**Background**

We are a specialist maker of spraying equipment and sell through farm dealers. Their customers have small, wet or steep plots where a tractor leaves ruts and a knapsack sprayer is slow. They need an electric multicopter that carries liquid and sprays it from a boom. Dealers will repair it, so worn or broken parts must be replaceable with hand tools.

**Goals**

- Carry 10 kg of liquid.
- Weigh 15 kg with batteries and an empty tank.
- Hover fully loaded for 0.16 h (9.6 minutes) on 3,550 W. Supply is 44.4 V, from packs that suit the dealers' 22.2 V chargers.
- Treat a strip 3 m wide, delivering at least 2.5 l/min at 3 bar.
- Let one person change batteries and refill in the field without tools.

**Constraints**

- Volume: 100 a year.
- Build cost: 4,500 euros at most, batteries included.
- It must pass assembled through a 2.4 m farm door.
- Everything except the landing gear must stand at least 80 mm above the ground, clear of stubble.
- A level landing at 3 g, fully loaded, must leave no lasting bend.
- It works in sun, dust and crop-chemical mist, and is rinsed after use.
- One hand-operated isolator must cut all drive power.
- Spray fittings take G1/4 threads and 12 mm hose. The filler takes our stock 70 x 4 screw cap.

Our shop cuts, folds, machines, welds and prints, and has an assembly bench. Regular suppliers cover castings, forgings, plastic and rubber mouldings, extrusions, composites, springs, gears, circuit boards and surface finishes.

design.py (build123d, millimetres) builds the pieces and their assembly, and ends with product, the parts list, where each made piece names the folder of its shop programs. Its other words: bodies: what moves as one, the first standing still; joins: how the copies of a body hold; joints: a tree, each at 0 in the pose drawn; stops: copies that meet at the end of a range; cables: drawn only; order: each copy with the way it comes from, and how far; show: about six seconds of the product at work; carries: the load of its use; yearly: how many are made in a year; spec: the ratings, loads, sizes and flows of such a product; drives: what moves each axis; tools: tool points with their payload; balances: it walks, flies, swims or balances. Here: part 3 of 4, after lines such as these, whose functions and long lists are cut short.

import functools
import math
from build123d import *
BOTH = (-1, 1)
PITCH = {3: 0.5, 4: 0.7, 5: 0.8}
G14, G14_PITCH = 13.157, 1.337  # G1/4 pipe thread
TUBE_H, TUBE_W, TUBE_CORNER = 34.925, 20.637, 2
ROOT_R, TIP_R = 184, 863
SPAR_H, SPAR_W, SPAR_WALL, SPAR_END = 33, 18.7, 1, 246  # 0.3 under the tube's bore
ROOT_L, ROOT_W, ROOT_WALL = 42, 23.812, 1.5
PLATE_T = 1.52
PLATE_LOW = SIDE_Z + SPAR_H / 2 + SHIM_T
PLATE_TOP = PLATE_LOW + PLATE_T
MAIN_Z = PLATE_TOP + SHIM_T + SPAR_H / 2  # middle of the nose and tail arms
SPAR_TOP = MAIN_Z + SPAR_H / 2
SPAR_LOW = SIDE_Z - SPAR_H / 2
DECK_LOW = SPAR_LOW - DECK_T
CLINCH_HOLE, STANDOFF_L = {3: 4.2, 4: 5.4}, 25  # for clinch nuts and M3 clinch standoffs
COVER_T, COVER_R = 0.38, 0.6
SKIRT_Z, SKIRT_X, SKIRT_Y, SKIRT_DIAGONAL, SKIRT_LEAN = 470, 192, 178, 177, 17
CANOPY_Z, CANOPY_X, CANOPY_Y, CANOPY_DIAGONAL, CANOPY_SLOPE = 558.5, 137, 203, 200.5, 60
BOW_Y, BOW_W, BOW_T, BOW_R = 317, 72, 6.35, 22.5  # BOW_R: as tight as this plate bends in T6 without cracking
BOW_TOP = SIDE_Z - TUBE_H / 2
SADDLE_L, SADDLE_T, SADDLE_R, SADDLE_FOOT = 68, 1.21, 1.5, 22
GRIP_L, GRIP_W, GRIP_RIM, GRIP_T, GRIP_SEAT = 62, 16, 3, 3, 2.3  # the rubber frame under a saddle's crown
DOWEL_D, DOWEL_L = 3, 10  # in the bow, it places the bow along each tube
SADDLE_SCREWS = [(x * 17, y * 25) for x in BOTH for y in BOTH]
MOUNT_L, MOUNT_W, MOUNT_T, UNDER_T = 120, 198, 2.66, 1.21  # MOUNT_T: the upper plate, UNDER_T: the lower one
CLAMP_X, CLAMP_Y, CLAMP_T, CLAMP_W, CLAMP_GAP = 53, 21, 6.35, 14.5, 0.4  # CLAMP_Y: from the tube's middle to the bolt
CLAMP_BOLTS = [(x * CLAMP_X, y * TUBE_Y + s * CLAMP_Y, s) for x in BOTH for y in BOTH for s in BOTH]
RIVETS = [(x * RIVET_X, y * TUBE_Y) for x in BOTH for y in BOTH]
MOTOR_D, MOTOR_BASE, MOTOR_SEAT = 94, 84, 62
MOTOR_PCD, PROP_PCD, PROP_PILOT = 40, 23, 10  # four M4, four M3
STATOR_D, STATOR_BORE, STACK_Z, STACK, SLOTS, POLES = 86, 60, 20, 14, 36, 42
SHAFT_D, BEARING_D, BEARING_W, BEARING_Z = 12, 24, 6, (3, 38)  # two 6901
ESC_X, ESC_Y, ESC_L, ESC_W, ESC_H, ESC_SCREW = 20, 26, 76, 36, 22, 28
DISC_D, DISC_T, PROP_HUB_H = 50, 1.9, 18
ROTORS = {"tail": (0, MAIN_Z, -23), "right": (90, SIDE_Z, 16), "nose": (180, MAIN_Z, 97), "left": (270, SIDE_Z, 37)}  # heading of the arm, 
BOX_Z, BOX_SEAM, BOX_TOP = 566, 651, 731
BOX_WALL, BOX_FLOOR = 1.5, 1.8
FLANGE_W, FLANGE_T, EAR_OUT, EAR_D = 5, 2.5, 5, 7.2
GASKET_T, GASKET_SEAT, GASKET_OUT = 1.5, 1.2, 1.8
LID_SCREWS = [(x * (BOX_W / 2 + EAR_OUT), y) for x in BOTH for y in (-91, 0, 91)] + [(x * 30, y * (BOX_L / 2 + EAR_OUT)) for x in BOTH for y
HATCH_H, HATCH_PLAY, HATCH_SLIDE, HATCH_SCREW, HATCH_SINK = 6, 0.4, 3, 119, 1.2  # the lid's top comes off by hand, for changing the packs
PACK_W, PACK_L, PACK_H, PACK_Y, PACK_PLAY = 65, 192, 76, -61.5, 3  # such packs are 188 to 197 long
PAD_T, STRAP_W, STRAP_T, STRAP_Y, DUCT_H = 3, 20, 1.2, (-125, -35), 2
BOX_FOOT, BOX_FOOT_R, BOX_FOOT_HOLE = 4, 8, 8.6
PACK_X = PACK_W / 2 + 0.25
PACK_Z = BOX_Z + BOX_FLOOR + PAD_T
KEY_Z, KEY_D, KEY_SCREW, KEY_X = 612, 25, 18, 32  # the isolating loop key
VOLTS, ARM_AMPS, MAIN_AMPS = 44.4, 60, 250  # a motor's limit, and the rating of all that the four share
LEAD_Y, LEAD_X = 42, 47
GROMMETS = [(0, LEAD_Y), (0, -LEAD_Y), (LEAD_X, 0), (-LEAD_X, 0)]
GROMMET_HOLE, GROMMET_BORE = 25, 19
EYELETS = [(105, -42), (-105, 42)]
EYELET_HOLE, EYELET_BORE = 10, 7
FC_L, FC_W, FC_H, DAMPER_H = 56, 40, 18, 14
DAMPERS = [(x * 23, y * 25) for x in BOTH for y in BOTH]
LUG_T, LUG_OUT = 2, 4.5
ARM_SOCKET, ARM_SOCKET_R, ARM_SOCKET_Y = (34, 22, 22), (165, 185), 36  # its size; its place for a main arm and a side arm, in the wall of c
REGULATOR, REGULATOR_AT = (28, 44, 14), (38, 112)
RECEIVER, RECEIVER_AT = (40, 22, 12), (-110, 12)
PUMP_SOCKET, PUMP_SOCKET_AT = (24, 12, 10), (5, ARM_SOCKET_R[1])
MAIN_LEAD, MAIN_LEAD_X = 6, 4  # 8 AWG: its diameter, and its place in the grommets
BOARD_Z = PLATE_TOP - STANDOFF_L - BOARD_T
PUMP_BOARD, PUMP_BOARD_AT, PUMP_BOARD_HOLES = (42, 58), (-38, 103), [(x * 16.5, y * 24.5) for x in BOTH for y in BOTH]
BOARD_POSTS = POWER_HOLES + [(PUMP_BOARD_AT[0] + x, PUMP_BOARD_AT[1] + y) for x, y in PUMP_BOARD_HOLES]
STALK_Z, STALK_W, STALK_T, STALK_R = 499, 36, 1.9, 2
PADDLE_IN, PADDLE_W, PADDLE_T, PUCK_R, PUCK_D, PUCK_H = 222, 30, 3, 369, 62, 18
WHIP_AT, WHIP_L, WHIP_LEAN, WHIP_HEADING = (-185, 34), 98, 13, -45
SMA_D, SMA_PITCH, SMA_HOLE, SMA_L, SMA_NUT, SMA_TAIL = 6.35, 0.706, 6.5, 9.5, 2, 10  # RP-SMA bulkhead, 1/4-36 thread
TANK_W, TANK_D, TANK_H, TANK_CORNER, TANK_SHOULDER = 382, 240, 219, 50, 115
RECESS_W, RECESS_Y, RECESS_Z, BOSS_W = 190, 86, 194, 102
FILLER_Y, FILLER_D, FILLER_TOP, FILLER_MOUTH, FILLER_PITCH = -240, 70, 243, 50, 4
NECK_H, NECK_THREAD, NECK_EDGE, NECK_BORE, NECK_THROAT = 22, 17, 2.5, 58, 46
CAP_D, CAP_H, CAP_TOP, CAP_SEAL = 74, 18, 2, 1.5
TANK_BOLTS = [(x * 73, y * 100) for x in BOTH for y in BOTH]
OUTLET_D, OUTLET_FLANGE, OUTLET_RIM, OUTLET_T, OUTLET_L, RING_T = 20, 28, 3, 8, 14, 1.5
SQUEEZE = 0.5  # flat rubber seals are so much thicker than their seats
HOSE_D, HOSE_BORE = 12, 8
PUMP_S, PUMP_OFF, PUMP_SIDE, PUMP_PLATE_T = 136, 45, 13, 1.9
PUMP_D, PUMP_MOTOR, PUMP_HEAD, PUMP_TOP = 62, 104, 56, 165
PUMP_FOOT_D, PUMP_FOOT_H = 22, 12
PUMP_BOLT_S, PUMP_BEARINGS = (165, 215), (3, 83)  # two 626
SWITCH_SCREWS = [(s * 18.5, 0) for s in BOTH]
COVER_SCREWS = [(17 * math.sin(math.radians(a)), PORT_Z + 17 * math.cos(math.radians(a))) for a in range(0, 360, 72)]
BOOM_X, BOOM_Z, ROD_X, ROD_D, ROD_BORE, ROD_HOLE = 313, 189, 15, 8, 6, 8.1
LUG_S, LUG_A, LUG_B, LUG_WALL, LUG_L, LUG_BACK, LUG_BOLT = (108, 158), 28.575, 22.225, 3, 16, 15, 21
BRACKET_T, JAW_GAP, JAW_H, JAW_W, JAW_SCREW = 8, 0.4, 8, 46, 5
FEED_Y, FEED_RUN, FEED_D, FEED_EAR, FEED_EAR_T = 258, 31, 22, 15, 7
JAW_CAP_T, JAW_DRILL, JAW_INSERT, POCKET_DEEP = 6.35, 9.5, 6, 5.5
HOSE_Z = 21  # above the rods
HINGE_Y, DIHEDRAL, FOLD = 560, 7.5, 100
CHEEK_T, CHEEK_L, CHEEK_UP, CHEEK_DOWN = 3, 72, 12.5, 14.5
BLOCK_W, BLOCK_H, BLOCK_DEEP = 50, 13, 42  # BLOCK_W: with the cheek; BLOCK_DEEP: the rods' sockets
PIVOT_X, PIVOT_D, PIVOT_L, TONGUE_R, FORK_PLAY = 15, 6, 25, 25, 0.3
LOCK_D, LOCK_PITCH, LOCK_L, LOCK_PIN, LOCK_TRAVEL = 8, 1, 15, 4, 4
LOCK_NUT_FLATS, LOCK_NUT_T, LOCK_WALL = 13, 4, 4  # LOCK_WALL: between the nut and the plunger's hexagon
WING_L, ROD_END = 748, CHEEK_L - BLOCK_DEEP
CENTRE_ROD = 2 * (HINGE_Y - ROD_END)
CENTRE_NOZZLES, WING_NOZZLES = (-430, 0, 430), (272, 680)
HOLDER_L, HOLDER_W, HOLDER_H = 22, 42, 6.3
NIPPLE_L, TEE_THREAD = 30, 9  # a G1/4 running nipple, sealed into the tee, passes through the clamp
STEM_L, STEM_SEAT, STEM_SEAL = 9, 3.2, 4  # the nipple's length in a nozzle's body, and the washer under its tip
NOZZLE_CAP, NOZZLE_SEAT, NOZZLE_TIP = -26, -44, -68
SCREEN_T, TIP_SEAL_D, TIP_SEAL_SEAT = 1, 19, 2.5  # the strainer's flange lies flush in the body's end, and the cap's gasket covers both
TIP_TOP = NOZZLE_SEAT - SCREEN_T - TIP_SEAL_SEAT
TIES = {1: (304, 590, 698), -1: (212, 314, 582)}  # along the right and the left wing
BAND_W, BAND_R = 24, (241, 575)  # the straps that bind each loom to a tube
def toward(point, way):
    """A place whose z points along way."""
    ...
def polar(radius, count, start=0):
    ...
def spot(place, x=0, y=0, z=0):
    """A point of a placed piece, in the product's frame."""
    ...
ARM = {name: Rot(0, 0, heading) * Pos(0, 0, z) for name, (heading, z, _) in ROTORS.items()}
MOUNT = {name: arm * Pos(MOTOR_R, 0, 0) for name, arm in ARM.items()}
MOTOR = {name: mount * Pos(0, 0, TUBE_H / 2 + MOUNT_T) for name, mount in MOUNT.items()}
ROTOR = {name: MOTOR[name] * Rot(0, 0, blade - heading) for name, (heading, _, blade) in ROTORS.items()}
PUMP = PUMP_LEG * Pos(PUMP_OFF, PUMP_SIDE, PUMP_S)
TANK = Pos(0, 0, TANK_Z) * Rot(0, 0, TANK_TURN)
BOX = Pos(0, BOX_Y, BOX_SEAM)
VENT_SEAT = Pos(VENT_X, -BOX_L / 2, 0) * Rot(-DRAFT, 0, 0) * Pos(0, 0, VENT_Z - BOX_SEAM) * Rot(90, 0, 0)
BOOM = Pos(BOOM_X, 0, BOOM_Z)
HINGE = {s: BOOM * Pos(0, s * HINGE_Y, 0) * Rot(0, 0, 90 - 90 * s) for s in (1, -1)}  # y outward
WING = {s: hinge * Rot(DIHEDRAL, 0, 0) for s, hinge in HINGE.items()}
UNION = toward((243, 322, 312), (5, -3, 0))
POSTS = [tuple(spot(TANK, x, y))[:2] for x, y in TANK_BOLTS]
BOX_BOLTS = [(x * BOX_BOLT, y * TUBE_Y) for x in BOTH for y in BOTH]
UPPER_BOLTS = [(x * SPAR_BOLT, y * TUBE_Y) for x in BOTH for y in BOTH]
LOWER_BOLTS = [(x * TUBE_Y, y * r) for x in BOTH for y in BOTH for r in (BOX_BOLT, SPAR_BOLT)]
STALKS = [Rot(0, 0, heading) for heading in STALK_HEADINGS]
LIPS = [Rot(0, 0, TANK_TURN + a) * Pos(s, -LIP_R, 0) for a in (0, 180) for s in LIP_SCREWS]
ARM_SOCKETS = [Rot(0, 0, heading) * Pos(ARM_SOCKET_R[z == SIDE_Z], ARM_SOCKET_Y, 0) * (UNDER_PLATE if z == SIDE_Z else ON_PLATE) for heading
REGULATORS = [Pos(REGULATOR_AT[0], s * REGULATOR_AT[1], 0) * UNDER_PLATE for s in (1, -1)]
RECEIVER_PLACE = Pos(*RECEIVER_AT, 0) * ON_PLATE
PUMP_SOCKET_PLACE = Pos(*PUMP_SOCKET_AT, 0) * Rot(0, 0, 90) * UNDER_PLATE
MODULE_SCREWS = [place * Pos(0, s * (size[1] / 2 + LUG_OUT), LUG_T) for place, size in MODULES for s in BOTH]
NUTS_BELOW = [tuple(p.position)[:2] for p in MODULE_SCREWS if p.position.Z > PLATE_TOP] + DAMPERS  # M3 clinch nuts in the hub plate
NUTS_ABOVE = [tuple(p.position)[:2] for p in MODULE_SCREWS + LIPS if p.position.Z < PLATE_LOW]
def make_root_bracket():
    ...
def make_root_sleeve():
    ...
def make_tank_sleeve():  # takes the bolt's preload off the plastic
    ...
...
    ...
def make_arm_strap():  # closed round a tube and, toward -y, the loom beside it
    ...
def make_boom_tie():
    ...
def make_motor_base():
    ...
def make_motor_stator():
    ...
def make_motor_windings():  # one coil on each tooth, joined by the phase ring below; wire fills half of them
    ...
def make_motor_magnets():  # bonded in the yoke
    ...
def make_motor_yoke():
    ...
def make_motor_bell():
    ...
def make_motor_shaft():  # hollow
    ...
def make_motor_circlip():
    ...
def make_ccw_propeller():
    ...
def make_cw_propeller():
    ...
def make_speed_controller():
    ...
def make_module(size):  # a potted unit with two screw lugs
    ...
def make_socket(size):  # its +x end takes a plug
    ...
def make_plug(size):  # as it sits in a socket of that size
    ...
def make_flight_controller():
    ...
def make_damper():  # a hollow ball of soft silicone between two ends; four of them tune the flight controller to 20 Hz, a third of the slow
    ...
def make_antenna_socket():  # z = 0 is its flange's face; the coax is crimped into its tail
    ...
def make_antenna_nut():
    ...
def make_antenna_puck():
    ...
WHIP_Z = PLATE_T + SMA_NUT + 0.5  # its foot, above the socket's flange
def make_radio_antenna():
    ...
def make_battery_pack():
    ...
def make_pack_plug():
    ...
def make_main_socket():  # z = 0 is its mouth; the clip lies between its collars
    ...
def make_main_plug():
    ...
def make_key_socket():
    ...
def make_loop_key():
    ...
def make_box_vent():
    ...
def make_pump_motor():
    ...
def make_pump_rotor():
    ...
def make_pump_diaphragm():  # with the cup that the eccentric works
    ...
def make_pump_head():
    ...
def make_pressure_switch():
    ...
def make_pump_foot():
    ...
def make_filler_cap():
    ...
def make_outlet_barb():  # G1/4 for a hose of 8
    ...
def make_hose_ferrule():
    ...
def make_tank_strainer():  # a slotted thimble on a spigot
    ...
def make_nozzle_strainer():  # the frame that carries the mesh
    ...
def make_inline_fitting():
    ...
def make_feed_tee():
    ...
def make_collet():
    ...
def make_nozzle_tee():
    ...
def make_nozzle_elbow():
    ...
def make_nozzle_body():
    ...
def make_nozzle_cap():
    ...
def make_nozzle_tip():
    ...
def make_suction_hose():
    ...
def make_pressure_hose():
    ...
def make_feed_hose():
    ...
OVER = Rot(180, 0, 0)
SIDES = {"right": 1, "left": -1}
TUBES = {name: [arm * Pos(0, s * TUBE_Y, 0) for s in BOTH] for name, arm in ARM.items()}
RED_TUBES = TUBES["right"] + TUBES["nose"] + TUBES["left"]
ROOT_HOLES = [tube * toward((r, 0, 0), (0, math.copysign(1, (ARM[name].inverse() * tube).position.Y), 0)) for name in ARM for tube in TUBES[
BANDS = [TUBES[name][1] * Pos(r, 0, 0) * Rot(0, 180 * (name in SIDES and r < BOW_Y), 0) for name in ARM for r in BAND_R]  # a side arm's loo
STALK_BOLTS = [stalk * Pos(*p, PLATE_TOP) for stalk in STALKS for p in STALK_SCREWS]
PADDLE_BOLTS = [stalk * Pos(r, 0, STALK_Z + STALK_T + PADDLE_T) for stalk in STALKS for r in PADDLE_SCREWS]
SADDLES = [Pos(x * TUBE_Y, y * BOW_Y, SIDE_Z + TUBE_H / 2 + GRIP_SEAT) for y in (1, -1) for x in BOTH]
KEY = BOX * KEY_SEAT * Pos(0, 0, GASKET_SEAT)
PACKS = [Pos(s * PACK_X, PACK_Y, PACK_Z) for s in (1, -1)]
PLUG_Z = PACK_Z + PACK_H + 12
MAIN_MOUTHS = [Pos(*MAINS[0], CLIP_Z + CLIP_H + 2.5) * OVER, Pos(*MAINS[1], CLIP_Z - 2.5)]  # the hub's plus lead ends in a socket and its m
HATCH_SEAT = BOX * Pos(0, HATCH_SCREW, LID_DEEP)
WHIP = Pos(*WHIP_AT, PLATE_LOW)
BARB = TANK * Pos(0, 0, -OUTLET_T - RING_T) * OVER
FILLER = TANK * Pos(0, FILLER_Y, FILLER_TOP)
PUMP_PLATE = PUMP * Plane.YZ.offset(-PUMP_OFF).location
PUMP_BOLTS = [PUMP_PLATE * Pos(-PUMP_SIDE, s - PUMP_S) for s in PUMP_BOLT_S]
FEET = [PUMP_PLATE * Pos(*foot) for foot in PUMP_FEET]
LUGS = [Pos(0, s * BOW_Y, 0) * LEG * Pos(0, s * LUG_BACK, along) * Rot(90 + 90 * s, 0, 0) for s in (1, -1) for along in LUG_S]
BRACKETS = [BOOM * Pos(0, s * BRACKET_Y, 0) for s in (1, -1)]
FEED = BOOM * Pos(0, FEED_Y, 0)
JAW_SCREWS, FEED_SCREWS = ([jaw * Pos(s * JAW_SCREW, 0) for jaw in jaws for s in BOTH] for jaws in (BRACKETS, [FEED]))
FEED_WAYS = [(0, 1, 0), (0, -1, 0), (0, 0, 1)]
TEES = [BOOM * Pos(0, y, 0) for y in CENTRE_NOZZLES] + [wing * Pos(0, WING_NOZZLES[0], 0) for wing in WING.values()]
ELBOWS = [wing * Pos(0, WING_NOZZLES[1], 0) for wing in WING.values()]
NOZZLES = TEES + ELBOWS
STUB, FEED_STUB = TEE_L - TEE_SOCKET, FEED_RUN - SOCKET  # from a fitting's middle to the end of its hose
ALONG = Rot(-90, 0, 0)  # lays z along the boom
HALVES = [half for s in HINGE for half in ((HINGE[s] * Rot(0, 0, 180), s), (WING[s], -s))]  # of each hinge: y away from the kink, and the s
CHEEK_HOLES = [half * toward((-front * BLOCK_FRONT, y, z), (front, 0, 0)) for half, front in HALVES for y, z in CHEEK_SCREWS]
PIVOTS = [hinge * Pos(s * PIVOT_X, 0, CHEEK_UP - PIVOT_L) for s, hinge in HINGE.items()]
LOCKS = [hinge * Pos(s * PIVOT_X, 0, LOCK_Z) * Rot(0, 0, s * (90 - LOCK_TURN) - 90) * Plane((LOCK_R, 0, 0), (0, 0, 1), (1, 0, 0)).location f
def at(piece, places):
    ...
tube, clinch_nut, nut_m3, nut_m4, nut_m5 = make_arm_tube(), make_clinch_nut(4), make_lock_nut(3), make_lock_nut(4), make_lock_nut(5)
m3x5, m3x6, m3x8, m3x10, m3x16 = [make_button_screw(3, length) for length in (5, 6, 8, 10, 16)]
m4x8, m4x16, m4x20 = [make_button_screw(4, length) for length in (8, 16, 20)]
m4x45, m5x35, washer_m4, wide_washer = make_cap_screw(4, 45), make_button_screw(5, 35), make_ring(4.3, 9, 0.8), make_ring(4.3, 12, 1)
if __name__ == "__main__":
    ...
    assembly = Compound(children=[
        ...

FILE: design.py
        *at(clinch_nut, [Pos(*p, PLATE_LOW) * OVER for p in UPPER_BOLTS + BOX_BOLTS] + [Pos(*p, PLATE_TOP) for p in LOWER_BOLTS]),  # Clinch nut
        *at(make_clinch_nut(3), [Pos(*p, PLATE_LOW) * OVER for p in NUTS_BELOW] + [Pos(*p, PLATE_TOP) for p in NUTS_ABOVE]),  # Small clinch nut
        *at(wide_washer, [Pos(*p, SPAR_TOP) for p in UPPER_BOLTS]),  # Spar washer
        *at(make_button_screw(4, 40), [Pos(*p, SPAR_TOP + 1) for p in UPPER_BOLTS]),  # Spar bolt
        *at(m4x45, [Pos(*p, DECK_LOW) * OVER for p in LOWER_BOLTS]),  # Lower plate bolt
        Pos(0, 0, SKIRT_Z) * make_hub_skirt(),  # Hub skirt-1
        *at(make_button_screw(3, 4), [lip * Pos(0, 0, PLATE_LOW - COVER_T) * OVER for lip in LIPS]),  # Skirt screw
        Pos(0, 0, CANOPY_Z) * make_canopy(),  # Canopy-1

        *at(tube, [t * Pos(ROOT_R, 0, 0) for t in TUBES["tail"]]),  # Tail tube
        *at(tube, [t * Pos(ROOT_R, 0, 0) for t in RED_TUBES]),  # Arm tube
        *at(make_tube_plug(), [t * Pos(TIP_R, 0, 0) * Rot(0, 90, 0) for name in ARM for t in TUBES[name]]),  # Tube plug
        *at(make_root_bracket(), [t * Rot(180 * (z == MAIN_Z), 0, 0) * Pos(ROOT_R, 0, -TUBE_H / 2 - ROOT_WALL) for name, (_, z, _) in ROTORS.items() for t in TUBES[name]]),  # Root bracket
        *at(make_root_sleeve(), [hole * Pos(0, 0, SPAR_W / 2) for hole in ROOT_HOLES]),  # Root sleeve
        *at(m5x35, [hole * Pos(0, 0, ROOT_W / 2) for hole in ROOT_HOLES]),  # Root bolt
        *at(nut_m5, [hole * OVER * Pos(0, 0, ROOT_W / 2) for hole in ROOT_HOLES]),  # Root nut
        *at(make_arm_strap(), BANDS),  # Arm strap
        *at(make_upper_motor_plate(), [mount * Pos(0, 0, TUBE_H / 2) for mount in MOUNT.values()]),  # Upper motor plate
        *at(make_blind_rivet(), [motor * Pos(*p) for motor in MOTOR.values() for p in RIVETS]),  # Mount rivet
        *at(make_lower_motor_plate(), [mount * Pos(0, 0, -TUBE_H / 2 - UNDER_T) for mount in MOUNT.values()]),  # Lower motor plate
        *at(make_tube_clamp(), [mount * Plane((x - s * CLAMP_T / 2, y, -TUBE_H / 2), (0, s, 0), (s, 0, 0)).location for mount in MOUNT.values() for x, y, s in CLAMP_BOLTS]),  # Tube clamp
        *at(make_cap_screw(3, 45), [motor * Pos(x, y) for motor in MOTOR.values() for x, y, _ in CLAMP_BOLTS]),  # Clamp bolt
        *at(nut_m3, [mount * Pos(x, y, -TUBE_H / 2 - UNDER_T) * OVER for mount in MOUNT.values() for x, y, _ in CLAMP_BOLTS]),  # Clamp nut
        *at(make_speed_controller(), [mount * Pos(ESC_X, ESC_Y, -TUBE_H / 2) for mount in MOUNT.values()]),  # Speed controller
        *at(m3x6, [mount * Pos(ESC_X + s * ESC_SCREW, ESC_Y, -TUBE_H / 2 - UNDER_T) * OVER for mount in MOUNT.values() for s in BOTH]),  # Controller screw
        *at(m4x8, [motor * Pos(x, y, -MOUNT_T) * OVER for motor in MOTOR.values() for x, y in polar(MOTOR_PCD / 2, 4, 45)]),  # Motor screw
        *at(make_motor_base(), MOTOR.values()),  # Motor base
        *at(make_motor_stator(), MOTOR.values()),  # Motor stator

        *at(make_motor_windings(), MOTOR.values()),  # Motor windings
        *at(make_ring(16.2, BEARING_D, BEARING_W), [motor * Pos(0, 0, z) for motor in MOTOR.values() for z in BEARING_Z]),  # Motor bearing outer ring
        *at(make_ring(SHAFT_D, 15.8, BEARING_W), [rotor * Pos(0, 0, z) for rotor in ROTOR.values() for z in BEARING_Z]),  # Motor bearing inner ring
        *at(make_motor_shaft(), ROTOR.values()),  # Motor shaft
        *at(make_motor_circlip(), ROTOR.values()),  # Motor circlip
        *at(make_motor_bell(), ROTOR.values()),  # Motor bell
        *at(make_motor_yoke(), ROTOR.values()),  # Motor yoke
        *at(make_motor_magnets(), ROTOR.values()),  # Motor magnets
        *at(make_propeller_disc(), [rotor * Pos(0, 0, MOTOR_SEAT + z) for rotor in ROTOR.values() for z in (0, DISC_T + PROP_HUB_H)]),  # Propeller disc
        *at(make_ccw_propeller(), [ROTOR[name] * Pos(0, 0, MOTOR_SEAT + DISC_T) for name in ("tail", "nose")]),  # CCW propeller
        *at(make_cw_propeller(), [ROTOR[name] * Pos(0, 0, MOTOR_SEAT + DISC_T) for name in ("right", "left")]),  # CW propeller
        *at(make_cap_screw(3, 30), [rotor * Pos(x, y, MOTOR_SEAT + 2 * DISC_T + PROP_HUB_H) for rotor in ROTOR.values() for x, y in polar(PROP_PCD / 2, 4, 45)]),  # Propeller screw

        Pos(0, BOW_Y, BOW_TOP - BOW_T) * make_right_leg_bow(),  # Right leg bow-1
        Pos(0, -BOW_Y, BOW_TOP - BOW_T) * make_left_leg_bow(),  # Left leg bow-1
        *at(make_dowel(), [saddle * Pos(0, 0, -GRIP_SEAT - TUBE_H - BOW_T) for saddle in SADDLES]),  # Bow dowel
        *at(make_saddle_pad(), [saddle * Pos(0, 0, -GRIP_SEAT) for saddle in SADDLES]),  # Saddle pad
        *at(make_leg_saddle(), SADDLES),  # Leg saddle
        *at(m4x8, [saddle * Pos(*p, SADDLE_T - TUBE_H - GRIP_SEAT) for saddle in SADDLES for p in SADDLE_SCREWS]),  # Saddle screw

        Pos(0, 0, BOARD_Z) * make_power_board(),  # Power board-1
        Pos(*PUMP_BOARD_AT, BOARD_Z) * make_pump_board(),  # Pump board-1
        *at(make_ring(3, CLINCH_HOLE[3], STANDOFF_L), [Pos(*p, PLATE_TOP) * OVER for p in BOARD_POSTS]),  # Board standoff
        *at(m3x6, [Pos(*p, BOARD_Z) * OVER for p in BOARD_POSTS]),  # Board screw
        *at(make_grommet(GROMMET_HOLE, GROMMET_BORE, PLATE_T), [Pos(*p, PLATE_TOP) for p in GROMMETS]),  # Plate grommet
        Pos(0, LEAD_Y, CANOPY_Z + COVER_T) * make_grommet(GROMMET_HOLE, GROMMET_BORE, COVER_T, [s * MAIN_LEAD_X for s in BOTH]),  # Canopy grommet-1
        *at(make_grommet(EYELET_HOLE, EYELET_BORE, PLATE_T), [Pos(*p, PLATE_TOP) for p in EYELETS]),  # Small grommet
        *at(make_socket(ARM_SOCKET), ARM_SOCKETS),  # Arm socket
        *at(make_plug(ARM_SOCKET), ARM_SOCKETS),  # Arm plug
        REGULATORS[0] * make_module(REGULATOR),  # Pump regulator-1
        REGULATORS[1] * make_module(REGULATOR),  # Flight regulator-1
        RECEIVER_PLACE * make_module(RECEIVER),  # Receiver-1
        PUMP_SOCKET_PLACE * make_socket(PUMP_SOCKET),  # Pump socket-1
        PUMP_SOCKET_PLACE * make_plug(PUMP_SOCKET),  # Pump plug-1
        *at(m3x5, MODULE_SCREWS),  # Module screw
        *at(make_damper(), [Pos(*p, PLATE_TOP) for p in DAMPERS]),  # Damper
        Pos(0, 0, PLATE_TOP + DAMPER_H) * make_flight_controller(),  # Flight controller-1
        *at(m3x5, [Pos(*p, PLATE_TOP + DAMPER_H + LUG_T) for p in DAMPERS]),  # Damper screw
        WHIP * make_antenna_socket(),  # Antenna socket-1
        WHIP * Pos(0, 0, PLATE_T) * make_antenna_nut(),  # Antenna nut-1
        WHIP * Pos(0, 0, WHIP_Z) * Rot(0, 0, WHIP_HEADING) * make_radio_antenna(),  # Radio antenna-1
        *at(make_stalk_bracket(), [stalk * Pos(0, 0, PLATE_LOW - STALK_T) for stalk in STALKS]),  # Stalk bracket
        *at(m3x8, STALK_BOLTS),  # Stalk screw
        *at(nut_m3, [bolt * OVER * Pos(0, 0, PLATE_T + STALK_T) for bolt in STALK_BOLTS]),  # Stalk nut
        *at(make_antenna_paddle(), [stalk * Pos(PUCK_R, 0, STALK_Z + STALK_T) for stalk in STALKS]),  # Antenna paddle
        *at(m3x10, PADDLE_BOLTS),  # Paddle screw
        *at(nut_m3, [bolt * OVER * Pos(0, 0, PADDLE_T + STALK_T) for bolt in PADDLE_BOLTS]),  # Paddle nut
        *at(make_antenna_puck(), [stalk * Pos(PUCK_R, 0, STALK_Z + STALK_T + PADDLE_T) for stalk in STALKS]),  # Satellite puck

        BOX * make_box_base(),  # Box base-1
        BOX * make_box_lid(),  # Box lid-1
        BOX * make_box_hatch(),  # Box hatch-1
        HATCH_SEAT * Pos(0, 0, -BOX_WALL - HATCH_SINK) * make_insert(4, 6),  # Hatch insert-1
        HATCH_SEAT * Pos(0, 0, -BOX_WALL - HATCH_SINK) * make_ring(4, 8, 1),  # Hatch screw retainer-1
        HATCH_SEAT * make_thumb_screw(),  # Hatch screw-1
        BOX * Pos(0, 0, -GASKET_SEAT) * make_box_gasket(),  # Box gasket-1
        *at(make_insert(3, 4), [BOX * Pos(*p) for p in LID_SCREWS]),  # Lid insert
        *at(m3x8, [BOX * Pos(*p, FLANGE_T) for p in LID_SCREWS]),  # Lid screw
        *at(wide_washer, [Pos(*p, SPAR_TOP + BOX_FOOT) for p in BOX_BOLTS]),  # Box washer
        *at(m4x45, [Pos(*p, SPAR_TOP + BOX_FOOT + 1) for p in BOX_BOLTS]),  # Box bolt
        BOX * VENT_SEAT * make_box_vent(),  # Box vent-1
        Pos(0, LEAD_Y, BOX_Z + BOX_FLOOR) * make_grommet(GROMMET_HOLE, GROMMET_BORE, BOX_FLOOR, [s * MAIN_LEAD_X for s in BOTH]),  # Box grommet-1
        *at(make_main_socket(), MAIN_MOUTHS),  # Main socket
        *at(make_main_plug(), MAIN_MOUTHS),  # Main plug
        KEY * Pos(0, 0, -GASKET_T) * make_key_gasket(),  # Key gasket-1
        KEY * make_key_socket(),  # Key socket-1
        KEY * Pos(0, 0, LUG_T) * make_loop_key(),  # Loop key-1
        *at(m3x10, [KEY * Pos(s * KEY_SCREW, 0, LUG_T) for s in BOTH]),  # Socket screw
        *at(nut_m3, [KEY * Pos(s * KEY_SCREW, 0, -BOX_WALL - GASKET_SEAT) * OVER for s in BOTH]),  # Socket nut
        *at(make_battery_pad(), [PACKS[0] * Pos(0, 0, -PAD_T), PACKS[1] * Rot(0, 180, 0)]),  # Battery pad
        *at(make_battery_pack(), PACKS),  # Battery pack
        *at(make_pack_plug(), [pack * Pos(0, -PACK_Y, PLUG_Z - PACK_Z) for pack in PACKS]),  # Pack plug
        *at(make_band(2 * PACK_X + PACK_W, PACK_Z + PACK_H - BOX_Z, 1, STRAP_T, STRAP_W), [Pos(0, y, (PACK_Z + PACK_H + BOX_Z) / 2) for y in STRAP_Y]),  # Battery strap

        TANK * make_tank(),  # Tank-1
        TANK * make_outlet_boss(),  # Outlet boss-1
        BARB * Pos(0, 0, -RING_T) * make_ring(13.3, 18, RING_T + SQUEEZE),  # Outlet seal-1
        BARB * make_outlet_barb(),  # Outlet barb-1
        BARB * Pos(0, 0, -8) * OVER * make_tank_strainer(),  # Tank strainer-1
        BARB * Pos(0, 0, 8) * make_hose_ferrule(),  # Hose ferrule-1
        FILLER * make_filler_neck(),  # Filler neck-1
        FILLER * make_ring(NECK_BORE - 2, FILLER_D, CAP_SEAL + SQUEEZE),  # Cap seal-1
        FILLER * Pos(0, 0, CAP_SEAL) * make_filler_cap(),  # Filler cap-1
        *at(make_tank_post(), [Pos(*p, DECK_LOW) for p in POSTS]),  # Tank post
        *at(make_button_screw(5, 10), [Pos(*p, SPAR_LOW) for p in POSTS]),  # Post screw
        *at(make_tank_sleeve(), [TANK * Pos(*p, TANK_H) for p in TANK_BOLTS]),  # Tank sleeve
        *at(make_ring(5.3, 15, 1), [TANK * Pos(*p, RECESS_Z) * OVER for p in TANK_BOLTS]),  # Tank washer
        *at(m5x35, [TANK * Pos(*p, RECESS_Z - 1) * OVER for p in TANK_BOLTS]),  # Tank bolt

        PUMP_PLATE * make_pump_plate(),  # Pump plate-1
        *at(m4x16, [bolt * Pos(0, 0, PUMP_PLATE_T) for bolt in PUMP_BOLTS]),  # Pump plate bolt
        *at(nut_m4, [bolt * OVER * Pos(0, 0, BOW_T) for bolt in PUMP_BOLTS]),  # Pump plate nut
        PUMP * make_pump_motor(),  # Pump motor-1
        PUMP * make_pump_rotor(),  # Pump rotor-1
        *at(make_ring(10.6, 19, 6), [PUMP * Pos(0, 0, z) for z in PUMP_BEARINGS]),  # Pump bearing outer ring
        *at(make_ring(6, 10.2, 6), [PUMP * Pos(0, 0, z) for z in PUMP_BEARINGS]),  # Pump bearing inner ring
        PUMP * Pos(0, 0, PUMP_MOTOR) * make_pump_diaphragm(),  # Pump diaphragm-1
        PUMP * make_pump_head(),  # Pump head-1
        *at(m3x8, [PUMP * toward((PUMP_HEAD / 2 + 7, y, z), (1, 0, 0)) for y, z in COVER_SCREWS]),  # Pump cover screw
        PUMP * Pos(0, 0, PUMP_TOP) * make_pressure_switch(),  # Pressure switch-1
        *at(m3x8, [PUMP * Pos(*p, PUMP_TOP + LUG_T) for p in SWITCH_SCREWS]),  # Switch screw
        *at(make_pump_foot(), [foot * Pos(0, 0, PUMP_PLATE_T) for foot in FEET]),  # Pump foot
        *at(washer_m4, [foot * Pos(0, 0, PUMP_PLATE_T + PUMP_FOOT_H) for foot in FEET]),  # Foot washer
        *at(m4x20, [foot * Pos(0, 0, PUMP_PLATE_T + PUMP_FOOT_H + 0.8) for foot in FEET]),  # Foot bolt
        *at(nut_m4, [foot * OVER for foot in FEET]),  # Foot nut
        Location() * make_suction_hose(),  # Suction hose-1
        Location() * make_pressure_hose(),  # Pressure hose-1
        Location() * make_feed_hose(),  # Feed hose-1
        UNION * make_inline_fitting(),  # Hose union-1
        *at(make_collet(), [UNION * toward((0, 0, s * (FEED_RUN - 4)), (0, 0, s)) for s in BOTH]),  # Union collet

        *at(make_boom_lug(), LUGS),  # Boom lug
        *at(m4x16, [lug * toward((LUG_WALL, LUG_BACK, 0), (1, 0, 0)) for lug in LUGS]),  # Lug bolt
        *at(nut_m4, [lug * toward((-BOW_T, LUG_BACK, 0), (-1, 0, 0)) for lug in LUGS]),  # Lug nut
        *at(make_boom_bracket(), [bracket * Rot(90, 0, 0) for bracket in BRACKETS]),  # Boom bracket
        *at(washer_m4, [lug * toward((LUG_BOLT, -BRACKET_T, 0), (0, -1, 0)) for lug in LUGS]),  # Bracket washer
        *at(m4x20, [lug * toward((LUG_BOLT, -BRACKET_T - 0.8, 0), (0, -1, 0)) for lug in LUGS]),  # Bracket bolt
        *at(nut_m4, [lug * toward((LUG_BOLT, LUG_WALL, 0), (0, 1, 0)) for lug in LUGS]),  # Bracket nut
        *at(make_boom_cap(), BRACKETS),  # Boom cap
        FEED * Rot(90, 0, 0) * make_feed_plate(),  # Feed plate-1
        FEED * make_feed_saddle(),  # Feed saddle-1
        *at(make_insert(3, JAW_INSERT), [place * Pos(0, 0, -JAW_GAP) for place in JAW_SCREWS]),  # Jaw insert
        *at(m3x16, [place * Pos(0, 0, JAW_H) for place in JAW_SCREWS + FEED_SCREWS]),  # Cap screw
        FEED * Pos(0, 0, HOSE_Z) * make_feed_tee(),  # Feed tee-1
        *at(make_collet(), [FEED * Pos(0, 0, HOSE_Z) * toward(Vector(way) * (FEED_RUN - 4), way) for way in FEED_WAYS]),  # Tee collet
        *at(make_button_screw(3, 35), [FEED * toward((-FEED_D / 2, s * FEED_EAR, HOSE_Z + FEED_EAR), (-1, 0, 0)) for s in BOTH]),  # Tee bolt
        *at(nut_m3, [FEED * toward((FEED_D / 2 + FEED_EAR_T, s * FEED_EAR, HOSE_Z + FEED_EAR), (1, 0, 0)) for s in BOTH]),  # Tee nut
        *at(make_ring(ROD_BORE, ROD_D, CENTRE_ROD), [BOOM * Pos(s * ROD_X, -CENTRE_ROD / 2, 0) * ALONG for s in BOTH]),  # Centre rod
        *at(make_ring(ROD_BORE, ROD_D, WING_L - ROD_END), [wing * Pos(s * ROD_X, ROD_END, 0) * ALONG for wing in WING.values() for s in BOTH]),  # Wing rod
        HINGE[1] * make_hinge_block(),  # Hinge block-1
        HINGE[1] * make_wing_block(),  # Wing block-1
        HINGE[-1] * make_left_hinge_block(),  # Left hinge block-1
        HINGE[-1] * make_left_wing_block(),  # Left wing block-1
        *at(make_hinge_cheek(), [half * Plane.YZ.offset(front * (BLOCK_W - CHEEK_T) / 2).location for half, front in HALVES]),  # Hinge cheek
        *at(make_insert(3, 4), CHEEK_HOLES),  # Cheek insert
        *at(m3x8, [hole * Pos(0, 0, CHEEK_T) for hole in CHEEK_HOLES]),  # Cheek screw
        *at(make_shoulder_screw(), PIVOTS),  # Pivot screw
        *at(nut_m5, [pivot * OVER for pivot in PIVOTS]),  # Pivot nut
        *at(make_lock_body(), LOCKS),  # Lock body
        *at(make_thin_nut(), [lock * Pos(0, 0, -LOCK_WALL - LOCK_NUT_T) for lock in LOCKS]),  # Plunger nut
        *at(make_lock_pin(), LOCKS),  # Lock pin
        *at(make_nozzle_clamp(), [nozzle * half for nozzle in NOZZLES for half in (Location(), OVER)]),  # Nozzle clamp
        *at(make_nozzle_tee(), TEES),  # Nozzle tee
        *at(make_nozzle_elbow(), ELBOWS),  # Nozzle elbow
        *at(make_ring(8, G14, NIPPLE_L), [nozzle * Pos(0, 0, -HOLDER_H - STEM_L) for nozzle in NOZZLES]),  # Nozzle nipple
        *at(make_ring(8, 13, STEM_SEAL), [nozzle * Pos(0, 0, -HOLDER_H - STEM_L - STEM_SEAT) for nozzle in NOZZLES]),  # Nozzle washer
        *at(make_nozzle_body(), NOZZLES),  # Nozzle body
        *at(make_nozzle_strainer(), [nozzle * Pos(0, 0, NOZZLE_SEAT) for nozzle in NOZZLES]),  # Nozzle strainer
        *at(make_ring(7, TIP_SEAL_D, TIP_SEAL_SEAT + SQUEEZE), [nozzle * Pos(0, 0, TIP_TOP) for nozzle in NOZZLES]),  # Nozzle gasket
        *at(make_nozzle_tip(), NOZZLES),  # Nozzle tip
        *at(make_nozzle_cap(), NOZZLES),  # Nozzle cap
        BOOM * Pos(0, CENTRE_NOZZLES[0] + STUB, HOSE_Z) * ALONG * make_ring(HOSE_BORE, HOSE_D, -CENTRE_NOZZLES[0] - 2 * STUB),  # Left centre hose-1
        BOOM * Pos(0, STUB, HOSE_Z) * ALONG * make_ring(HOSE_BORE, HOSE_D, FEED_Y - STUB - FEED_STUB),  # Inner centre hose-1
        FEED * Pos(0, FEED_STUB, HOSE_Z) * ALONG * make_ring(HOSE_BORE, HOSE_D, CENTRE_NOZZLES[2] - FEED_Y - STUB - FEED_STUB),  # Outer centre hose-1
        *at(make_ring(HOSE_BORE, HOSE_D, WING_NOZZLES[1] - WING_NOZZLES[0] - 2 * STUB), [wing * Pos(0, WING_NOZZLES[0] + STUB, HOSE_Z) * ALONG for wing in WING.values()]),  # Wing hose
        *at(make_boom_tie(), [WING[s] * Pos(0, y, 0) for s in WING for y in TIES[s]]),  # Boom tie
    ])


# ---------------------------------------------------------------- the product

def of(piece, *numbers):
    return [f"{piece}-{n}" for n in numbers]


def batch(piece, count, index=0):
    """The copies of one arm, side or nozzle, where each has so many."""
    return of(piece, *range(index * count + 1, (index + 1) * count + 1))


def xyz(point):
    return [round(v, 3) for v in point]


def facing(place, x, y, z):
    """A direction of a placed piece, in the product's frame."""
    return xyz(spot(place, x, y, z) - spot(place))


def made(folder, material, finish, **more):
    return {"folder": folder, "material": material, "finish": finish, **more}


def bought(name, material, finish, grams, *threads, **more):
    return {"bought": name, "material": material, "finish": finish, "grams": grams, **({"threads": list(threads)} if threads else {}), **more}


def thread(male, d, start, end, pitch=None):
    return {"male": male, "d": d, "pitch": pitch or PITCH[d], "from": list(start), "to": list(end)}


def hose_piece(length, finish="clear"):
    return bought(f"polyurethane hose 12 x 8, 8 bar, {length} long", "TPU", finish, round(0.075 * length), flexible=True, tube=HOSE_D)


ALU, SHEET, RED, PALE, BLACK = "aluminium 6061-T6", "aluminium 5052-H32", "#b82a2e anodised", "#d4d6da anodised", "#1c1c1e anodised"
LAMINATE = "phenolic laminate"
DARK, YELLOW, BLUE = "#1c1c1e plastic", "#e2b616 plastic", "#3f78b4 plastic"
MOTOR_UNIT = f"brushless outrunner motor {STATOR_D}{STACK}, 100 KV, 50 V, {ARM_AMPS} A"
PUMP_UNIT = "DC motor 24 V 60 W with diaphragm pump, 3.2 l/min, 4 bar, with check valves and pressure switch"
UNION_UNIT, TEE_UNIT = "push-in hose union 12 mm, 10 bar", "push-in hose tee 12 mm with two mounting eyes, 10 bar"
ARM_LINK, PUMP_LINK = "keyed plug and panel socket, sealed, 2 power pins 70 A and 2 signal pins", "keyed plug and panel socket with cable clamp, sealed, 2 pins, 15 A"
MAIN_LINK, KEY_UNIT = f"keyed single-pole plug and socket, 8 mm pin, {MAIN_AMPS} A", f"anti-spark loop key and panel socket, {MAIN_AMPS} A"
SMA_UNIT, LOCK_UNIT = "RP-SMA bulkhead socket with nut, on a coax pigtail", "index plunger M8x1, pin 4, travel 4, with rest position"
GREY = "#a9a9a6 paint"
# A screw without a lock nut goes in with medium threadlocker, unless its thread is in an insert or in plastic
FASTENERS = {
    "ISO7380 M3x4": ["Skirt screw"], "ISO7380 M3x5": ["Module screw", "Damper screw"], "ISO7380 M3x6": ["Controller screw", "Board screw"], "ISO7380 M3x10": ["Paddle screw", "Socket screw"],
    "ISO7380 M3x8": ["Lid screw", "Stalk screw", "Pump cover screw", "Switch screw", "Cheek screw"], "ISO7380 M3x16": ["Cap screw"], "ISO7380 M3x35": ["Tee bolt"],
    "ISO4762 M3x30": ["Propeller screw"], "ISO4762 M3x45": ["Clamp bolt"],
    "ISO7380 M4x8": ["Motor screw", "Saddle screw"], "ISO7380 M4x16": ["Lug bolt", "Pump plate bolt"], "ISO7380 M4x20": ["Foot bolt", "Bracket bolt"],
    "ISO7380 M4x40": ["Spar bolt"], "ISO4762 M4x45": ["Box bolt", "Lower plate bolt"], "ISO7380 M5x10": ["Post screw"],
    "ISO7380 M5x35": ["Root bolt", "Tank bolt"], "ISO4762 M5x80": ["Crossing bolt"],
    "ISO10511 M3": ["Clamp nut", "Socket nut", "Tee nut", "Stalk nut", "Paddle nut"], "ISO10511 M4": ["Pump plate nut", "Foot nut", "Lug nut", "Bracket nut"], "ISO7040 M5": ["Crossing nut", "Root nut", "Pivot nut"],
    "ISO7089 M4": ["Foot washer", "Bracket washer"], "ISO7089 M5": ["Crossing washer"], f"ISO2338 {DOWEL_D}x{DOWEL_L}": ["Bow dowel"], f"ISO4035 M{LOCK_D}x{LOCK_PITCH}": ["Plunger nut"],
}
PIECES = {
    "Hub plate": made("hub_plate", ALU, PALE),
    "Lower plate": made("lower_plate", ALU, PALE),
    "Hub spar": made("hub_spar", "aluminium 6063-T6", RED),
    "Spar shim": made("spar_shim", ALU, PALE),
    "Crossing sleeve": made("crossing_sleeve", ALU, "aluminium"),
    "Root sleeve": made("root_sleeve", ALU, "aluminium"),
    "Box sleeve": made("box_sleeve", ALU, "aluminium"),
    "Hub skirt": made("hub_skirt", SHEET, PALE),
    "Canopy": made("canopy", SHEET, PALE),
    "Arm tube": made("arm_tube", ALU, RED),
    "Tail tube": made("arm_tube", ALU, PALE),
    "Root bracket": made("root_bracket", ALU, RED),
    "Upper motor plate": made("upper_motor_plate", ALU, BLACK),
    "Lower motor plate": made("lower_motor_plate", ALU, BLACK),
    "Tube clamp": made("tube_clamp", ALU, PALE),
    "Propeller disc": made("propeller_disc", ALU, PALE),
    "Right leg bow": made("right_leg_bow", ALU, RED),
    "Left leg bow": made("left_leg_bow", ALU, RED),
    "Leg saddle": made("leg_saddle", SHEET, "#4a4b50 anodised"),
    "Saddle pad": made("saddle_pad", "silicone", "black rubber"),
    "Power board": made("power_board", "FR4", "green"),  # both boards are varnished after soldering
    "Pump board": made("pump_board", "FR4", "green"),
    "Stalk bracket": made("stalk_bracket", SHEET, BLACK),
    "Antenna paddle": made("antenna_paddle", LAMINATE, DARK),
    "Box base": made("box_base", "PA12", GREY),
    "Box lid": made("box_lid", "PA12", GREY),
    "Box hatch": made("box_hatch", "PA12", GREY),
    "Box gasket": made("box_gasket", "silicone", "black rubber"),
    "Key gasket": made("key_gasket", "silicone", "black rubber"),
    "Battery pad": made("battery_pad", "foam", "black rubber"),
    "Tank": made("tank", "HDPE", "#dcd8c8 plastic"),  # a UV-stabilised grade
    "Filler neck": made("filler_neck", "HDPE", "#dcd8c8 plastic", threads=[thread(True, FILLER_D, (0, 0, 0), (0, 0, -NECK_THREAD), FILLER_PITCH)]),
    "Outlet boss": made("outlet_boss", "HDPE", "#dcd8c8 plastic"),
    "Tank post": made("tank_post", ALU, PALE),
    "Tank sleeve": made("tank_sleeve", ALU, "aluminium"),
    "Pump plate": made("pump_plate", ALU, BLACK),
    "Boom lug": made("boom_lug", ALU, RED),
    "Boom bracket": made("boom_bracket", "acetal (POM)", DARK),
    "Boom cap": made("boom_cap", ALU, BLACK),
    "Feed plate": made("feed_plate", "acetal (POM)", DARK),
    "Feed saddle": made("feed_saddle", "PA12", DARK),
    "Nozzle clamp": made("nozzle_clamp", "PA12", DARK),
    "Hinge block": made("hinge_block", "PA12", DARK),
    "Left hinge block": made("left_hinge_block", "PA12", DARK),
    "Wing block": made("wing_block", "PA12", DARK),
    "Left wing block": made("left_wing_block", "PA12", DARK),
    "Hinge cheek": made("hinge_cheek", LAMINATE, DARK),

    "Motor base": bought(MOTOR_UNIT, "aluminium 7075", BLACK, 65, *[thread(False, 4, (x, y, 0), (x, y, 6)) for x, y in polar(MOTOR_PCD / 2, 4, 45)]),
    "Motor stator": bought(MOTOR_UNIT, "electrical steel", "dark grey paint", 155),
    "Motor windings": bought(MOTOR_UNIT, "copper", "copper", 100),
    "Motor shaft": bought(MOTOR_UNIT, "stainless steel", "steel", 41),
    "Motor circlip": bought(MOTOR_UNIT, "spring steel", "blackened steel", 0.7),
    "Motor bell": bought(MOTOR_UNIT, "aluminium 7075", BLACK, 53, *[thread(False, 3, (x, y, MOTOR_SEAT), (x, y, MOTOR_SEAT - 10)) for x, y in polar(PROP_PCD / 2, 4, 45)]),
    "Motor yoke": bought(MOTOR_UNIT, "mild steel", "#8d8f93 paint", 76),
    "Motor magnets": bought(MOTOR_UNIT, "neodymium", "nickel", 50),
    "Motor bearing outer ring": bought(MOTOR_UNIT, "bearing steel", "steel", 7),
    "Motor bearing inner ring": bought(MOTOR_UNIT, "bearing steel", "steel", 3),
    "CCW propeller": bought("carbon propeller 32 x 11, counter-clockwise", "carbon fibre", DARK, 110),
    "CW propeller": bought("carbon propeller 32 x 11, clockwise", "carbon fibre", DARK, 110),
    "Speed controller": bought("brushless speed controller 80 A, 12S, sealed", "aluminium", BLACK, 85, *[thread(False, 3, (s * ESC_SCREW, 0, 0), (s * ESC_SCREW, 0, 6)) for s in BOTH]),
    "Tube plug": bought("tube end plug for tube 35 x 20.6", "polyethylene", DARK, 4),  # its ribs are oversize, and are drawn as they lie in the tube
    "Mount rivet": bought("blind rivet 4 x 8, dome, aluminium, grip 3 to 5", "aluminium AlMg3.5", "aluminium", 0.7, set=True),
    "Arm strap": bought("hook-and-loop strap 24 x 230", "nylon webbing", "black fabric", 3, flexible=True),
    "Arm socket": bought(ARM_LINK, "PA6", DARK, 9),
    "Arm plug": bought(ARM_LINK, "PA6", DARK, 8),
    "Pump socket": bought(PUMP_LINK, "PA6", DARK, 3),
    "Pump plug": bought(PUMP_LINK, "PA6", DARK, 3),
    "Main socket": bought(MAIN_LINK, "PA6", YELLOW, 7),
    "Main plug": bought(MAIN_LINK, "PA6", YELLOW, 6),
    "Pump regulator": bought("step-down regulator module 60 V to 24 V 5 A, fused", "aluminium", BLACK, 35),
    "Flight regulator": bought("step-down regulator module 60 V to 5 V 3 A, fused", "aluminium", BLACK, 35),
    "Receiver": bought("radio receiver 2.4 GHz, 5 V 0.5 W", "ABS", DARK, 12),
    "Flight controller": bought("flight controller with gyros, accelerometers, barometer and settable limits on height, speed and area, 5 V 3 W", "aluminium", BLACK, 70),
    "Damper": bought(f"silicone damping ball 11 x {DAMPER_H}, 0.3 N/mm, M3 male and female", "silicone", "black rubber", 1.2,
                     thread(True, 3, (0, 0, 0), (0, 0, -4)), thread(False, 3, (0, 0, DAMPER_H), (0, 0, DAMPER_H - 4.5))),
    "Antenna socket": bought(SMA_UNIT, "brass", "gold", 3, thread(True, SMA_D, (0, 0, 0), (0, 0, SMA_L), SMA_PITCH)),
    "Antenna nut": bought(SMA_UNIT, "brass", "gold", 0.4, thread(False, SMA_D, (0, 0, 0), (0, 0, SMA_NUT), SMA_PITCH)),
    "Radio antenna": bought("whip antenna 2.4 GHz, RP-SMA", "TPE", DARK, 8, thread(False, SMA_D, (0, 0, 0), (0, 0, SMA_L - WHIP_Z), SMA_PITCH)),
    "Satellite puck": bought("satellite receiver and compass puck, 5 V 0.3 W, self-adhesive", "ABS", DARK, 35),
    "Plate grommet": bought("rubber grommet for a 25 mm hole, 25 x 19, 1.5 mm panel", "rubber", "black rubber", 2.2, flexible=True),
    "Canopy grommet": bought("rubber grommet, blind, for a 25 mm hole, 25 x 19, 0.5 mm panel", "rubber", "black rubber", 2.4, flexible=True),

    "Small grommet": bought("rubber grommet for a 10 mm hole, 10 x 7, 1.5 mm panel", "rubber", "black rubber", 0.7, flexible=True),
    "Box grommet": bought("rubber grommet, blind, for a 25 mm hole, 25 x 19, 2 mm panel", "rubber", "black rubber", 3.28, flexible=True),
    "Hatch screw": bought("knurled thumb screw M4 x 10, with collar, head 16 x 9.5", "stainless steel 303", "stainless steel", 8.5, thread(True, 4, (0, 0, 0), (0, 0, -10))),
    "Hatch screw retainer": bought("retaining washer for an M4 screw, 8 x 1", "rubber EPDM", "black rubber", 0.05),
    "Box vent": bought("snap-in membrane vent for a 10 mm hole", "PA6", "#c9c9c6 plastic", 1),
    "Key socket": bought(KEY_UNIT, "PA6", YELLOW, 22),
    "Loop key": bought(KEY_UNIT, "PA6", "#b82a2e plastic", 20),
    "Battery pack": bought("lithium polymer pack 6S 22.2 V 16 Ah 15C, 30C peak, with carrying loop; cell taps and thermistor on a balance socket, for the charger's protection", "lithium polymer", "#30343c plastic", 1850),
    "Pack plug": bought(f"keyed battery plug, 2 pins, {MAIN_AMPS} A", "PA6", YELLOW, 16),
    "Battery strap": bought("hook-and-loop strap 20 x 500", "nylon webbing", "black fabric", 8, flexible=True),
    **dict.fromkeys(("Spar washer", "Box washer"), bought("large or penny washer ISO7093 M4, 12 x 1, stainless", "stainless steel 304", "stainless steel", 0.77)),
    "Tank washer": bought("large or penny washer ISO7093 M5, 15 x 1, stainless", "stainless steel 304", "stainless steel", 1.2),
    "Filler cap": bought("vented screw cap 70 x 4 with seal", "PP", BLUE, 16, thread(False, FILLER_D, (0, 0, -CAP_SEAL), (0, 0, CAP_TOP - CAP_H), FILLER_PITCH)),
    "Cap seal": bought("vented screw cap 70 x 4 with seal", "rubber EPDM", "black rubber", 2),
    "Outlet seal": bought("sealing ring G1/4, 13.3 x 18 x 2", "rubber EPDM", "black rubber", 0.3),
    "Outlet barb": bought("hose barb fitting G1/4, hose 8 mm, straight, brass", "brass", "brass", 22.6, thread(True, G14, (0, 0, -G14_PITCH), (0, 0, -8), G14_PITCH)),
    "Hose ferrule": bought("crimp ferrule for a 12 mm hose", "brass", "brass", 4.7),
    "Tank strainer": bought("push-in suction strainer 10 x 30, 50 mesh", "PP", "white plastic", 2),
    "Pump motor": bought(PUMP_UNIT, "mild steel", "black paint", 240),
    "Pump rotor": bought(PUMP_UNIT, "copper on silicon steel", "copper", 140),
    "Pump bearing outer ring": bought(PUMP_UNIT, "bearing steel", "steel", 6),
    "Pump bearing inner ring": bought(PUMP_UNIT, "bearing steel", "steel", 2),
    "Pump diaphragm": bought(PUMP_UNIT, "rubber EPDM", "black rubber", 8),
    "Pump head": bought(PUMP_UNIT, "PP", "#cfc6a4 plastic", 95, *[thread(False, 3, (PUMP_HEAD / 2 + 7, y, z), (PUMP_HEAD / 2 - 3, y, z)) for y, z in COVER_SCREWS],
                        *[thread(False, 3, (*p, PUMP_TOP), (*p, PUMP_TOP - 7)) for p in SWITCH_SCREWS]),
    "Pressure switch": bought(PUMP_UNIT, "PA6", DARK, 22),
    "Pump foot": bought(PUMP_UNIT, "rubber", "black rubber", 4),
    "Suction hose": hose_piece(490, "#d2c9a8 plastic"),
    "Pressure hose": hose_piece(600),
    "Feed hose": hose_piece(140),
    "Left centre hose": hose_piece(-CENTRE_NOZZLES[0] - 2 * STUB),
    "Inner centre hose": hose_piece(FEED_Y - STUB - FEED_STUB),
    "Outer centre hose": hose_piece(CENTRE_NOZZLES[2] - FEED_Y - STUB - FEED_STUB),
    "Wing hose": hose_piece(WING_NOZZLES[1] - WING_NOZZLES[0] - 2 * STUB),
    "Hose union": bought(UNION_UNIT, "PBT", DARK, 17),
    "Union collet": bought(UNION_UNIT, "acetal", "#3a3f86 plastic", 1),
    "Feed tee": bought(TEE_UNIT, "PBT", DARK, 26),
    "Tee collet": bought(TEE_UNIT, "acetal", "#3a3f86 plastic", 1),
    "Centre rod": bought(f"carbon tube 8 x 6, {CENTRE_ROD} long", "carbon fibre", DARK, 36),
    "Wing rod": bought(f"carbon tube 8 x 6, {WING_L - ROD_END} long", "carbon fibre", DARK, 24.5),
    "Pivot screw": bought(f"shoulder screw {PIVOT_D} x {PIVOT_L}, M5, ISO 7379, stainless", "stainless steel 303", "stainless steel", 9.5, thread(True, 5, (0, 0, 0), (0, 0, -9.5))),
    "Lock body": bought(LOCK_UNIT, "zinc steel", "zinc steel", 6, thread(True, LOCK_D, (0, 0, -1), (0, 0, -LOCK_L), LOCK_PITCH)),
    "Lock pin": bought(LOCK_UNIT, "steel pin, blackened, with a pa6 knob", "black", 6),
    "Nozzle tee": bought("push-on hose tee 12 x 8 with sleeve nuts, G1/4 female branch, 10 bar", "PP", DARK, 10, thread(False, G14, (0, 0, HOLDER_H), (0, 0, HOLDER_H + TEE_THREAD), G14_PITCH)),
    "Nozzle elbow": bought("push-on hose elbow 12 x 8 with sleeve nut, G1/4 female, 10 bar", "PP", DARK, 6.5, thread(False, G14, (0, 0, HOLDER_H), (0, 0, HOLDER_H + TEE_THREAD), G14_PITCH)),
    "Nozzle nipple": bought(f"running nipple G1/4 x {NIPPLE_L}, 10 bar", "PA6", DARK, 2.9, thread(True, G14, (0, 0, 0), (0, 0, NIPPLE_L), G14_PITCH)),
    "Nozzle body": bought("bayonet nozzle body G1/4 with anti-drip check valve", "PP", DARK, 9, thread(False, G14, (0, 0, -HOLDER_H), (0, 0, -HOLDER_H - 12), G14_PITCH)),
    "Nozzle washer": bought("rubber sealing washer 13 x 8 x 4", "rubber EPDM", "black rubber", 0.4),
    "Nozzle strainer": bought("nozzle strainer, 100 mesh", "PP", "white plastic", 1),
    "Nozzle gasket": bought(f"nozzle cap gasket {TIP_SEAL_D} x 7 x 3", "rubber EPDM", "black rubber", 0.7),
    "Nozzle tip": bought("flat-fan spray tip 110-01, 0.4 l/min at 3 bar", "acetal", YELLOW, 2.5),
    "Nozzle cap": bought("quarter-turn bayonet nozzle cap", "acetal", YELLOW, 8),
    "Boom tie": bought("cable tie 3.6 x 140, nylon, 180 N", "pa66", DARK, 0.7, flexible=True),
    "Clinch nut": {"bought": "CLINCH M4"},
    "Small clinch nut": {"bought": "CLINCH M3"},
    "Board standoff": {"bought": f"STANDOFF M3x{STANDOFF_L}"},
    "Lid insert": {"bought": "INSERT M3x4"},
    "Cheek insert": {"bought": "INSERT M3x4"},
    "Jaw insert": {"bought": f"INSERT M3x{JAW_INSERT}"},
    "Hatch insert": {"bought": "INSERT M4x6"},
    **{name: {"bought": size, "finish": "stainless steel"} for size, group in FASTENERS.items() for name in group},
}

ARMS = list(ROTORS)
ARM_TUBES = [batch("Tail tube", 2)] + [batch("Arm tube", 2, k) for k in range(3)]
PROPELLERS = ["CCW propeller-1", "CW propeller-1", "CCW propeller-2", "CW propeller-2"]
NOZZLE_HEADS = batch("Nozzle tee", len(TEES)) + batch("Nozzle elbow", len(ELBOWS))
WING_NOZZLE = [(3, 5), (4, 6)]  # which of the seven each wing carries
HINGE_BLOCKS, WING_BLOCKS = ["Hinge block-1", "Left hinge block-1"], ["Wing block-1", "Left wing block-1"]


def motor_fixed(k):
    return [f"Motor {part}-{k + 1}" for part in ("base", "stator", "windings")] + batch("Motor bearing outer ring", 2, k)


def motor_turning(k):
    return [f"Motor {part}-{k + 1}" for part in ("bell", "yoke", "magnets", "shaft", "circlip")] + batch("Motor bearing inner ring", 2, k)


def nozzle_copies(k):
    return [NOZZLE_HEADS[k], *batch("Nozzle clamp", 2, k), *[f"Nozzle {part}-{k + 1}" for part in ("nipple", "washer", "body", "strainer", "gasket", "tip", "cap")]]


def cheek_copies(n):
    return batch("Cheek insert", 4, n), [f"Hinge cheek-{n + 1}"], batch("Cheek screw", 4, n)


BODIES = {"frame": [], "pump shaft": ["Pump rotor-1", *batch("Pump bearing inner ring", 2)], "filler cap": ["Filler cap-1", "Cap seal-1"]}
JOINTS = [{"name": "pump", "type": "hinge", "on": "frame", "moves": "pump shaft", "at": xyz(spot(PUMP, z=50)), "axis": facing(PUMP, 0, 0, 1)},
          {"name": "filler", "type": "screw", "on": "frame", "moves": "filler cap", "at": xyz(spot(FILLER)), "axis": [0, 0, 1], "pitch": FILLER_PITCH, "range": [0, 1440], "comes_out": True}]
DRIVES = [{"joint": "pump", "by": ["Pump motor-1", "Pump rotor-1"], "rated": 0.15, "peak": 0.45, "speed": 18000}]
STOPS = []
for k, name in enumerate(ARMS):
    BODIES[f"{name} rotor"] = motor_turning(k) + [PROPELLERS[k], *batch("Propeller disc", 2, k), *batch("Propeller screw", 4, k)]
    JOINTS.append({"name": f"{name} rotor", "type": "hinge", "on": "frame", "moves": f"{name} rotor", "at": xyz(spot(MOTOR[name], z=STACK_Z)), "axis": [0, 0, -1 if name in SIDES else 1]})
    DRIVES.append({"joint": f"{name} rotor", "by": [f"Motor stator-{k + 1}", f"Motor magnets-{k + 1}"], "rated": 3, "peak": 5.2, "speed": 24000})
for k, (name, s) in enumerate(SIDES.items()):
    BODIES[f"{name} wing"] = [WING_BLOCKS[k], f"Wing hose-{k + 1}", *sum(cheek_copies(2 * k + 1), []), *batch("Wing rod", 2, k), *batch("Boom tie", 3, k), *[c for n in WING_NOZZLE[k] for c in nozzle_copies(n)]]
    BODIES[f"{name} lock"] = [f"Lock pin-{k + 1}"]
    JOINTS += [{"name": f"{name} lock", "type": "slide", "on": "frame", "moves": f"{name} lock", "at": xyz(spot(LOCKS[k])), "axis": facing(LOCKS[k], 0, 0, 1), "range": [0, LOCK_TRAVEL]},
               {"name": f"{name} fold", "type": "hinge", "on": "frame", "moves": f"{name} wing", "at": xyz(spot(HINGE[s], s * PIVOT_X)), "axis": [0, 0, -s], "range": [0, FOLD],
                "after": {f"{name} lock": LOCK_TRAVEL}, "holds_by": [f"Lock pin-{k + 1}", WING_BLOCKS[k]]}]  # the pin has a hole at each end of the range
    STOPS += [{"joint": f"{name} fold", "at": 0, "between": of("Hinge cheek", 2 * k + 2, 2 * k + 1)}, {"joint": f"{name} fold", "at": FOLD, "between": [WING_BLOCKS[k], HINGE_BLOCKS[k]]}]


def joined(how, firsts, seconds):
    """Each first copy to the second one beside it, or all of them to a single one."""
    return [[a, b, how] for a, b in zip(firsts, [seconds] * len(firsts) if isinstance(seconds, str) else seconds)]


def each(times, copies):
    return [copy for copy in copies for _ in range(times)]


SMALL_NUTS = batch("Small clinch nut", len(NUTS_BELOW) + len(NUTS_ABOVE))
NOZZLE_RODS = ["Centre rod-1"] * len(CENTRE_NOZZLES) + of("Wing rod", 1, 3) * len(WING_NOZZLES)
TUBE_SPARS = of("Hub spar", 1, 2, 4, 3, 2, 1, 3, 4)  # the spar inside each arm tube
SPAR_SLEEVES = [of("Crossing sleeve", 1, 2, 3, 4) + of("Box sleeve", 1, 3), of("Crossing sleeve", 5, 6, 7, 8) + of("Box sleeve", 2, 4), of("Crossing sleeve", *range(9, 15)), of("Crossing sleeve", *range(15, 21))]
JOINS = [
    *joined("press", batch("Clinch nut", 16) + SMALL_NUTS + batch("Board standoff", 8), "Hub plate-1"),
    *joined("snap", batch("Plate grommet", 4) + batch("Small grommet", 2), "Hub plate-1"), ["Canopy grommet-1", "Canopy-1", "snap"],
    *[join for n, sleeves in enumerate(SPAR_SLEEVES, 1) for join in joined("glue", sleeves, f"Hub spar-{n}")], *joined("glue", batch("Root sleeve", 16), each(2, TUBE_SPARS)),
    *joined("press", batch("Tube plug", 8), sum(ARM_TUBES, [])), *joined("stake", batch("Mount rivet", 16), [tube for tubes in ARM_TUBES for tube in tubes * 2]),
    *joined("tie", batch("Arm strap", len(BANDS)), each(len(BAND_R), [tubes[1] for tubes in ARM_TUBES])),
    *joined("glue", batch("Satellite puck", 2), batch("Antenna paddle", 2)), *joined("glue", batch("Saddle pad", 4), of("Arm tube", 2, 1, 5, 6)),
    *joined("press", batch("Bow dowel", 4), each(2, ["Right leg bow-1", "Left leg bow-1"])),
    # Inserts are knurled, and melted in
    *joined("press", batch("Lid insert", len(LID_SCREWS)), "Box base-1"), ["Hatch insert-1", "Box lid-1", "press"], *joined("press", batch("Jaw insert", 4), each(2, batch("Boom bracket", 2))),
    *joined("press", batch("Cheek insert", 16), each(4, [block for pair in zip(HINGE_BLOCKS, WING_BLOCKS) for block in pair])),
    *joined("glue", batch("Battery pad", 2), "Box base-1"), *joined("snap", ["Box grommet-1", *batch("Main socket", 2)], "Box base-1"), ["Box vent-1", "Box lid-1", "snap"],
    *joined("tie", batch("Battery strap", 2) * 2, of("Battery pack", 1, 1, 2, 2)),
    # Sprung contacts hold each plug, and a hand pulls it out
    *joined("press", batch("Pack plug", 2), batch("Battery pack", 2)), *joined("press", batch("Main plug", 2), batch("Main socket", 2)), *joined("press", batch("Arm plug", 4), batch("Arm socket", 4)),
    ["Pump plug-1", "Pump socket-1", "press"], ["Loop key-1", "Key socket-1", "press"],
    ["Outlet boss-1", "Tank-1", "weld"], ["Filler neck-1", "Tank-1", "weld"], ["Tank strainer-1", "Outlet barb-1", "press"], ["Hose ferrule-1", "Suction hose-1", "crimp"],
    *joined("press", batch("Pump bearing outer ring", 2), "Pump motor-1"), *joined("press", batch("Pump bearing inner ring", 2), "Pump rotor-1"),
    *joined("glue", of("Centre rod", 1, 2, 1, 2), each(2, HINGE_BLOCKS)), *joined("glue", batch("Wing rod", 4), each(2, WING_BLOCKS)),
    *joined("clamp", of("Centre rod", 1, 2) * 3, of("Boom cap", 1, 1, 2, 2) + of("Feed saddle", 1, 1)), *joined("tie", batch("Boom tie", 6), of("Wing rod", 1, 1, 1, 3, 3, 3)),
    *joined("clamp", batch("Nozzle clamp", 2 * len(NOZZLES))[::2], NOZZLE_RODS),  # both halves grip both rods
    *joined("snap", batch("Nozzle cap", len(NOZZLES)), batch("Nozzle body", len(NOZZLES))),  # a bayonet whose pins drop into notches
    # A barb, a sleeve nut or a push-in fitting's toothed collet holds each hose end
    *[[hose, fitting, "press"] for hose, fittings in {
        "Suction hose-1": ("Outlet barb-1", "Pump head-1"), "Pressure hose-1": ("Pump head-1", "Hose union-1"), "Feed hose-1": ("Hose union-1", "Feed tee-1"),
        "Left centre hose-1": of("Nozzle tee", 1, 2), "Inner centre hose-1": ("Nozzle tee-2", "Feed tee-1"), "Outer centre hose-1": ("Feed tee-1", "Nozzle tee-3"),
        "Wing hose-1": ("Nozzle tee-4", "Nozzle elbow-1"), "Wing hose-2": ("Nozzle tee-5", "Nozzle elbow-2")}.items() for fitting in fittings],
]
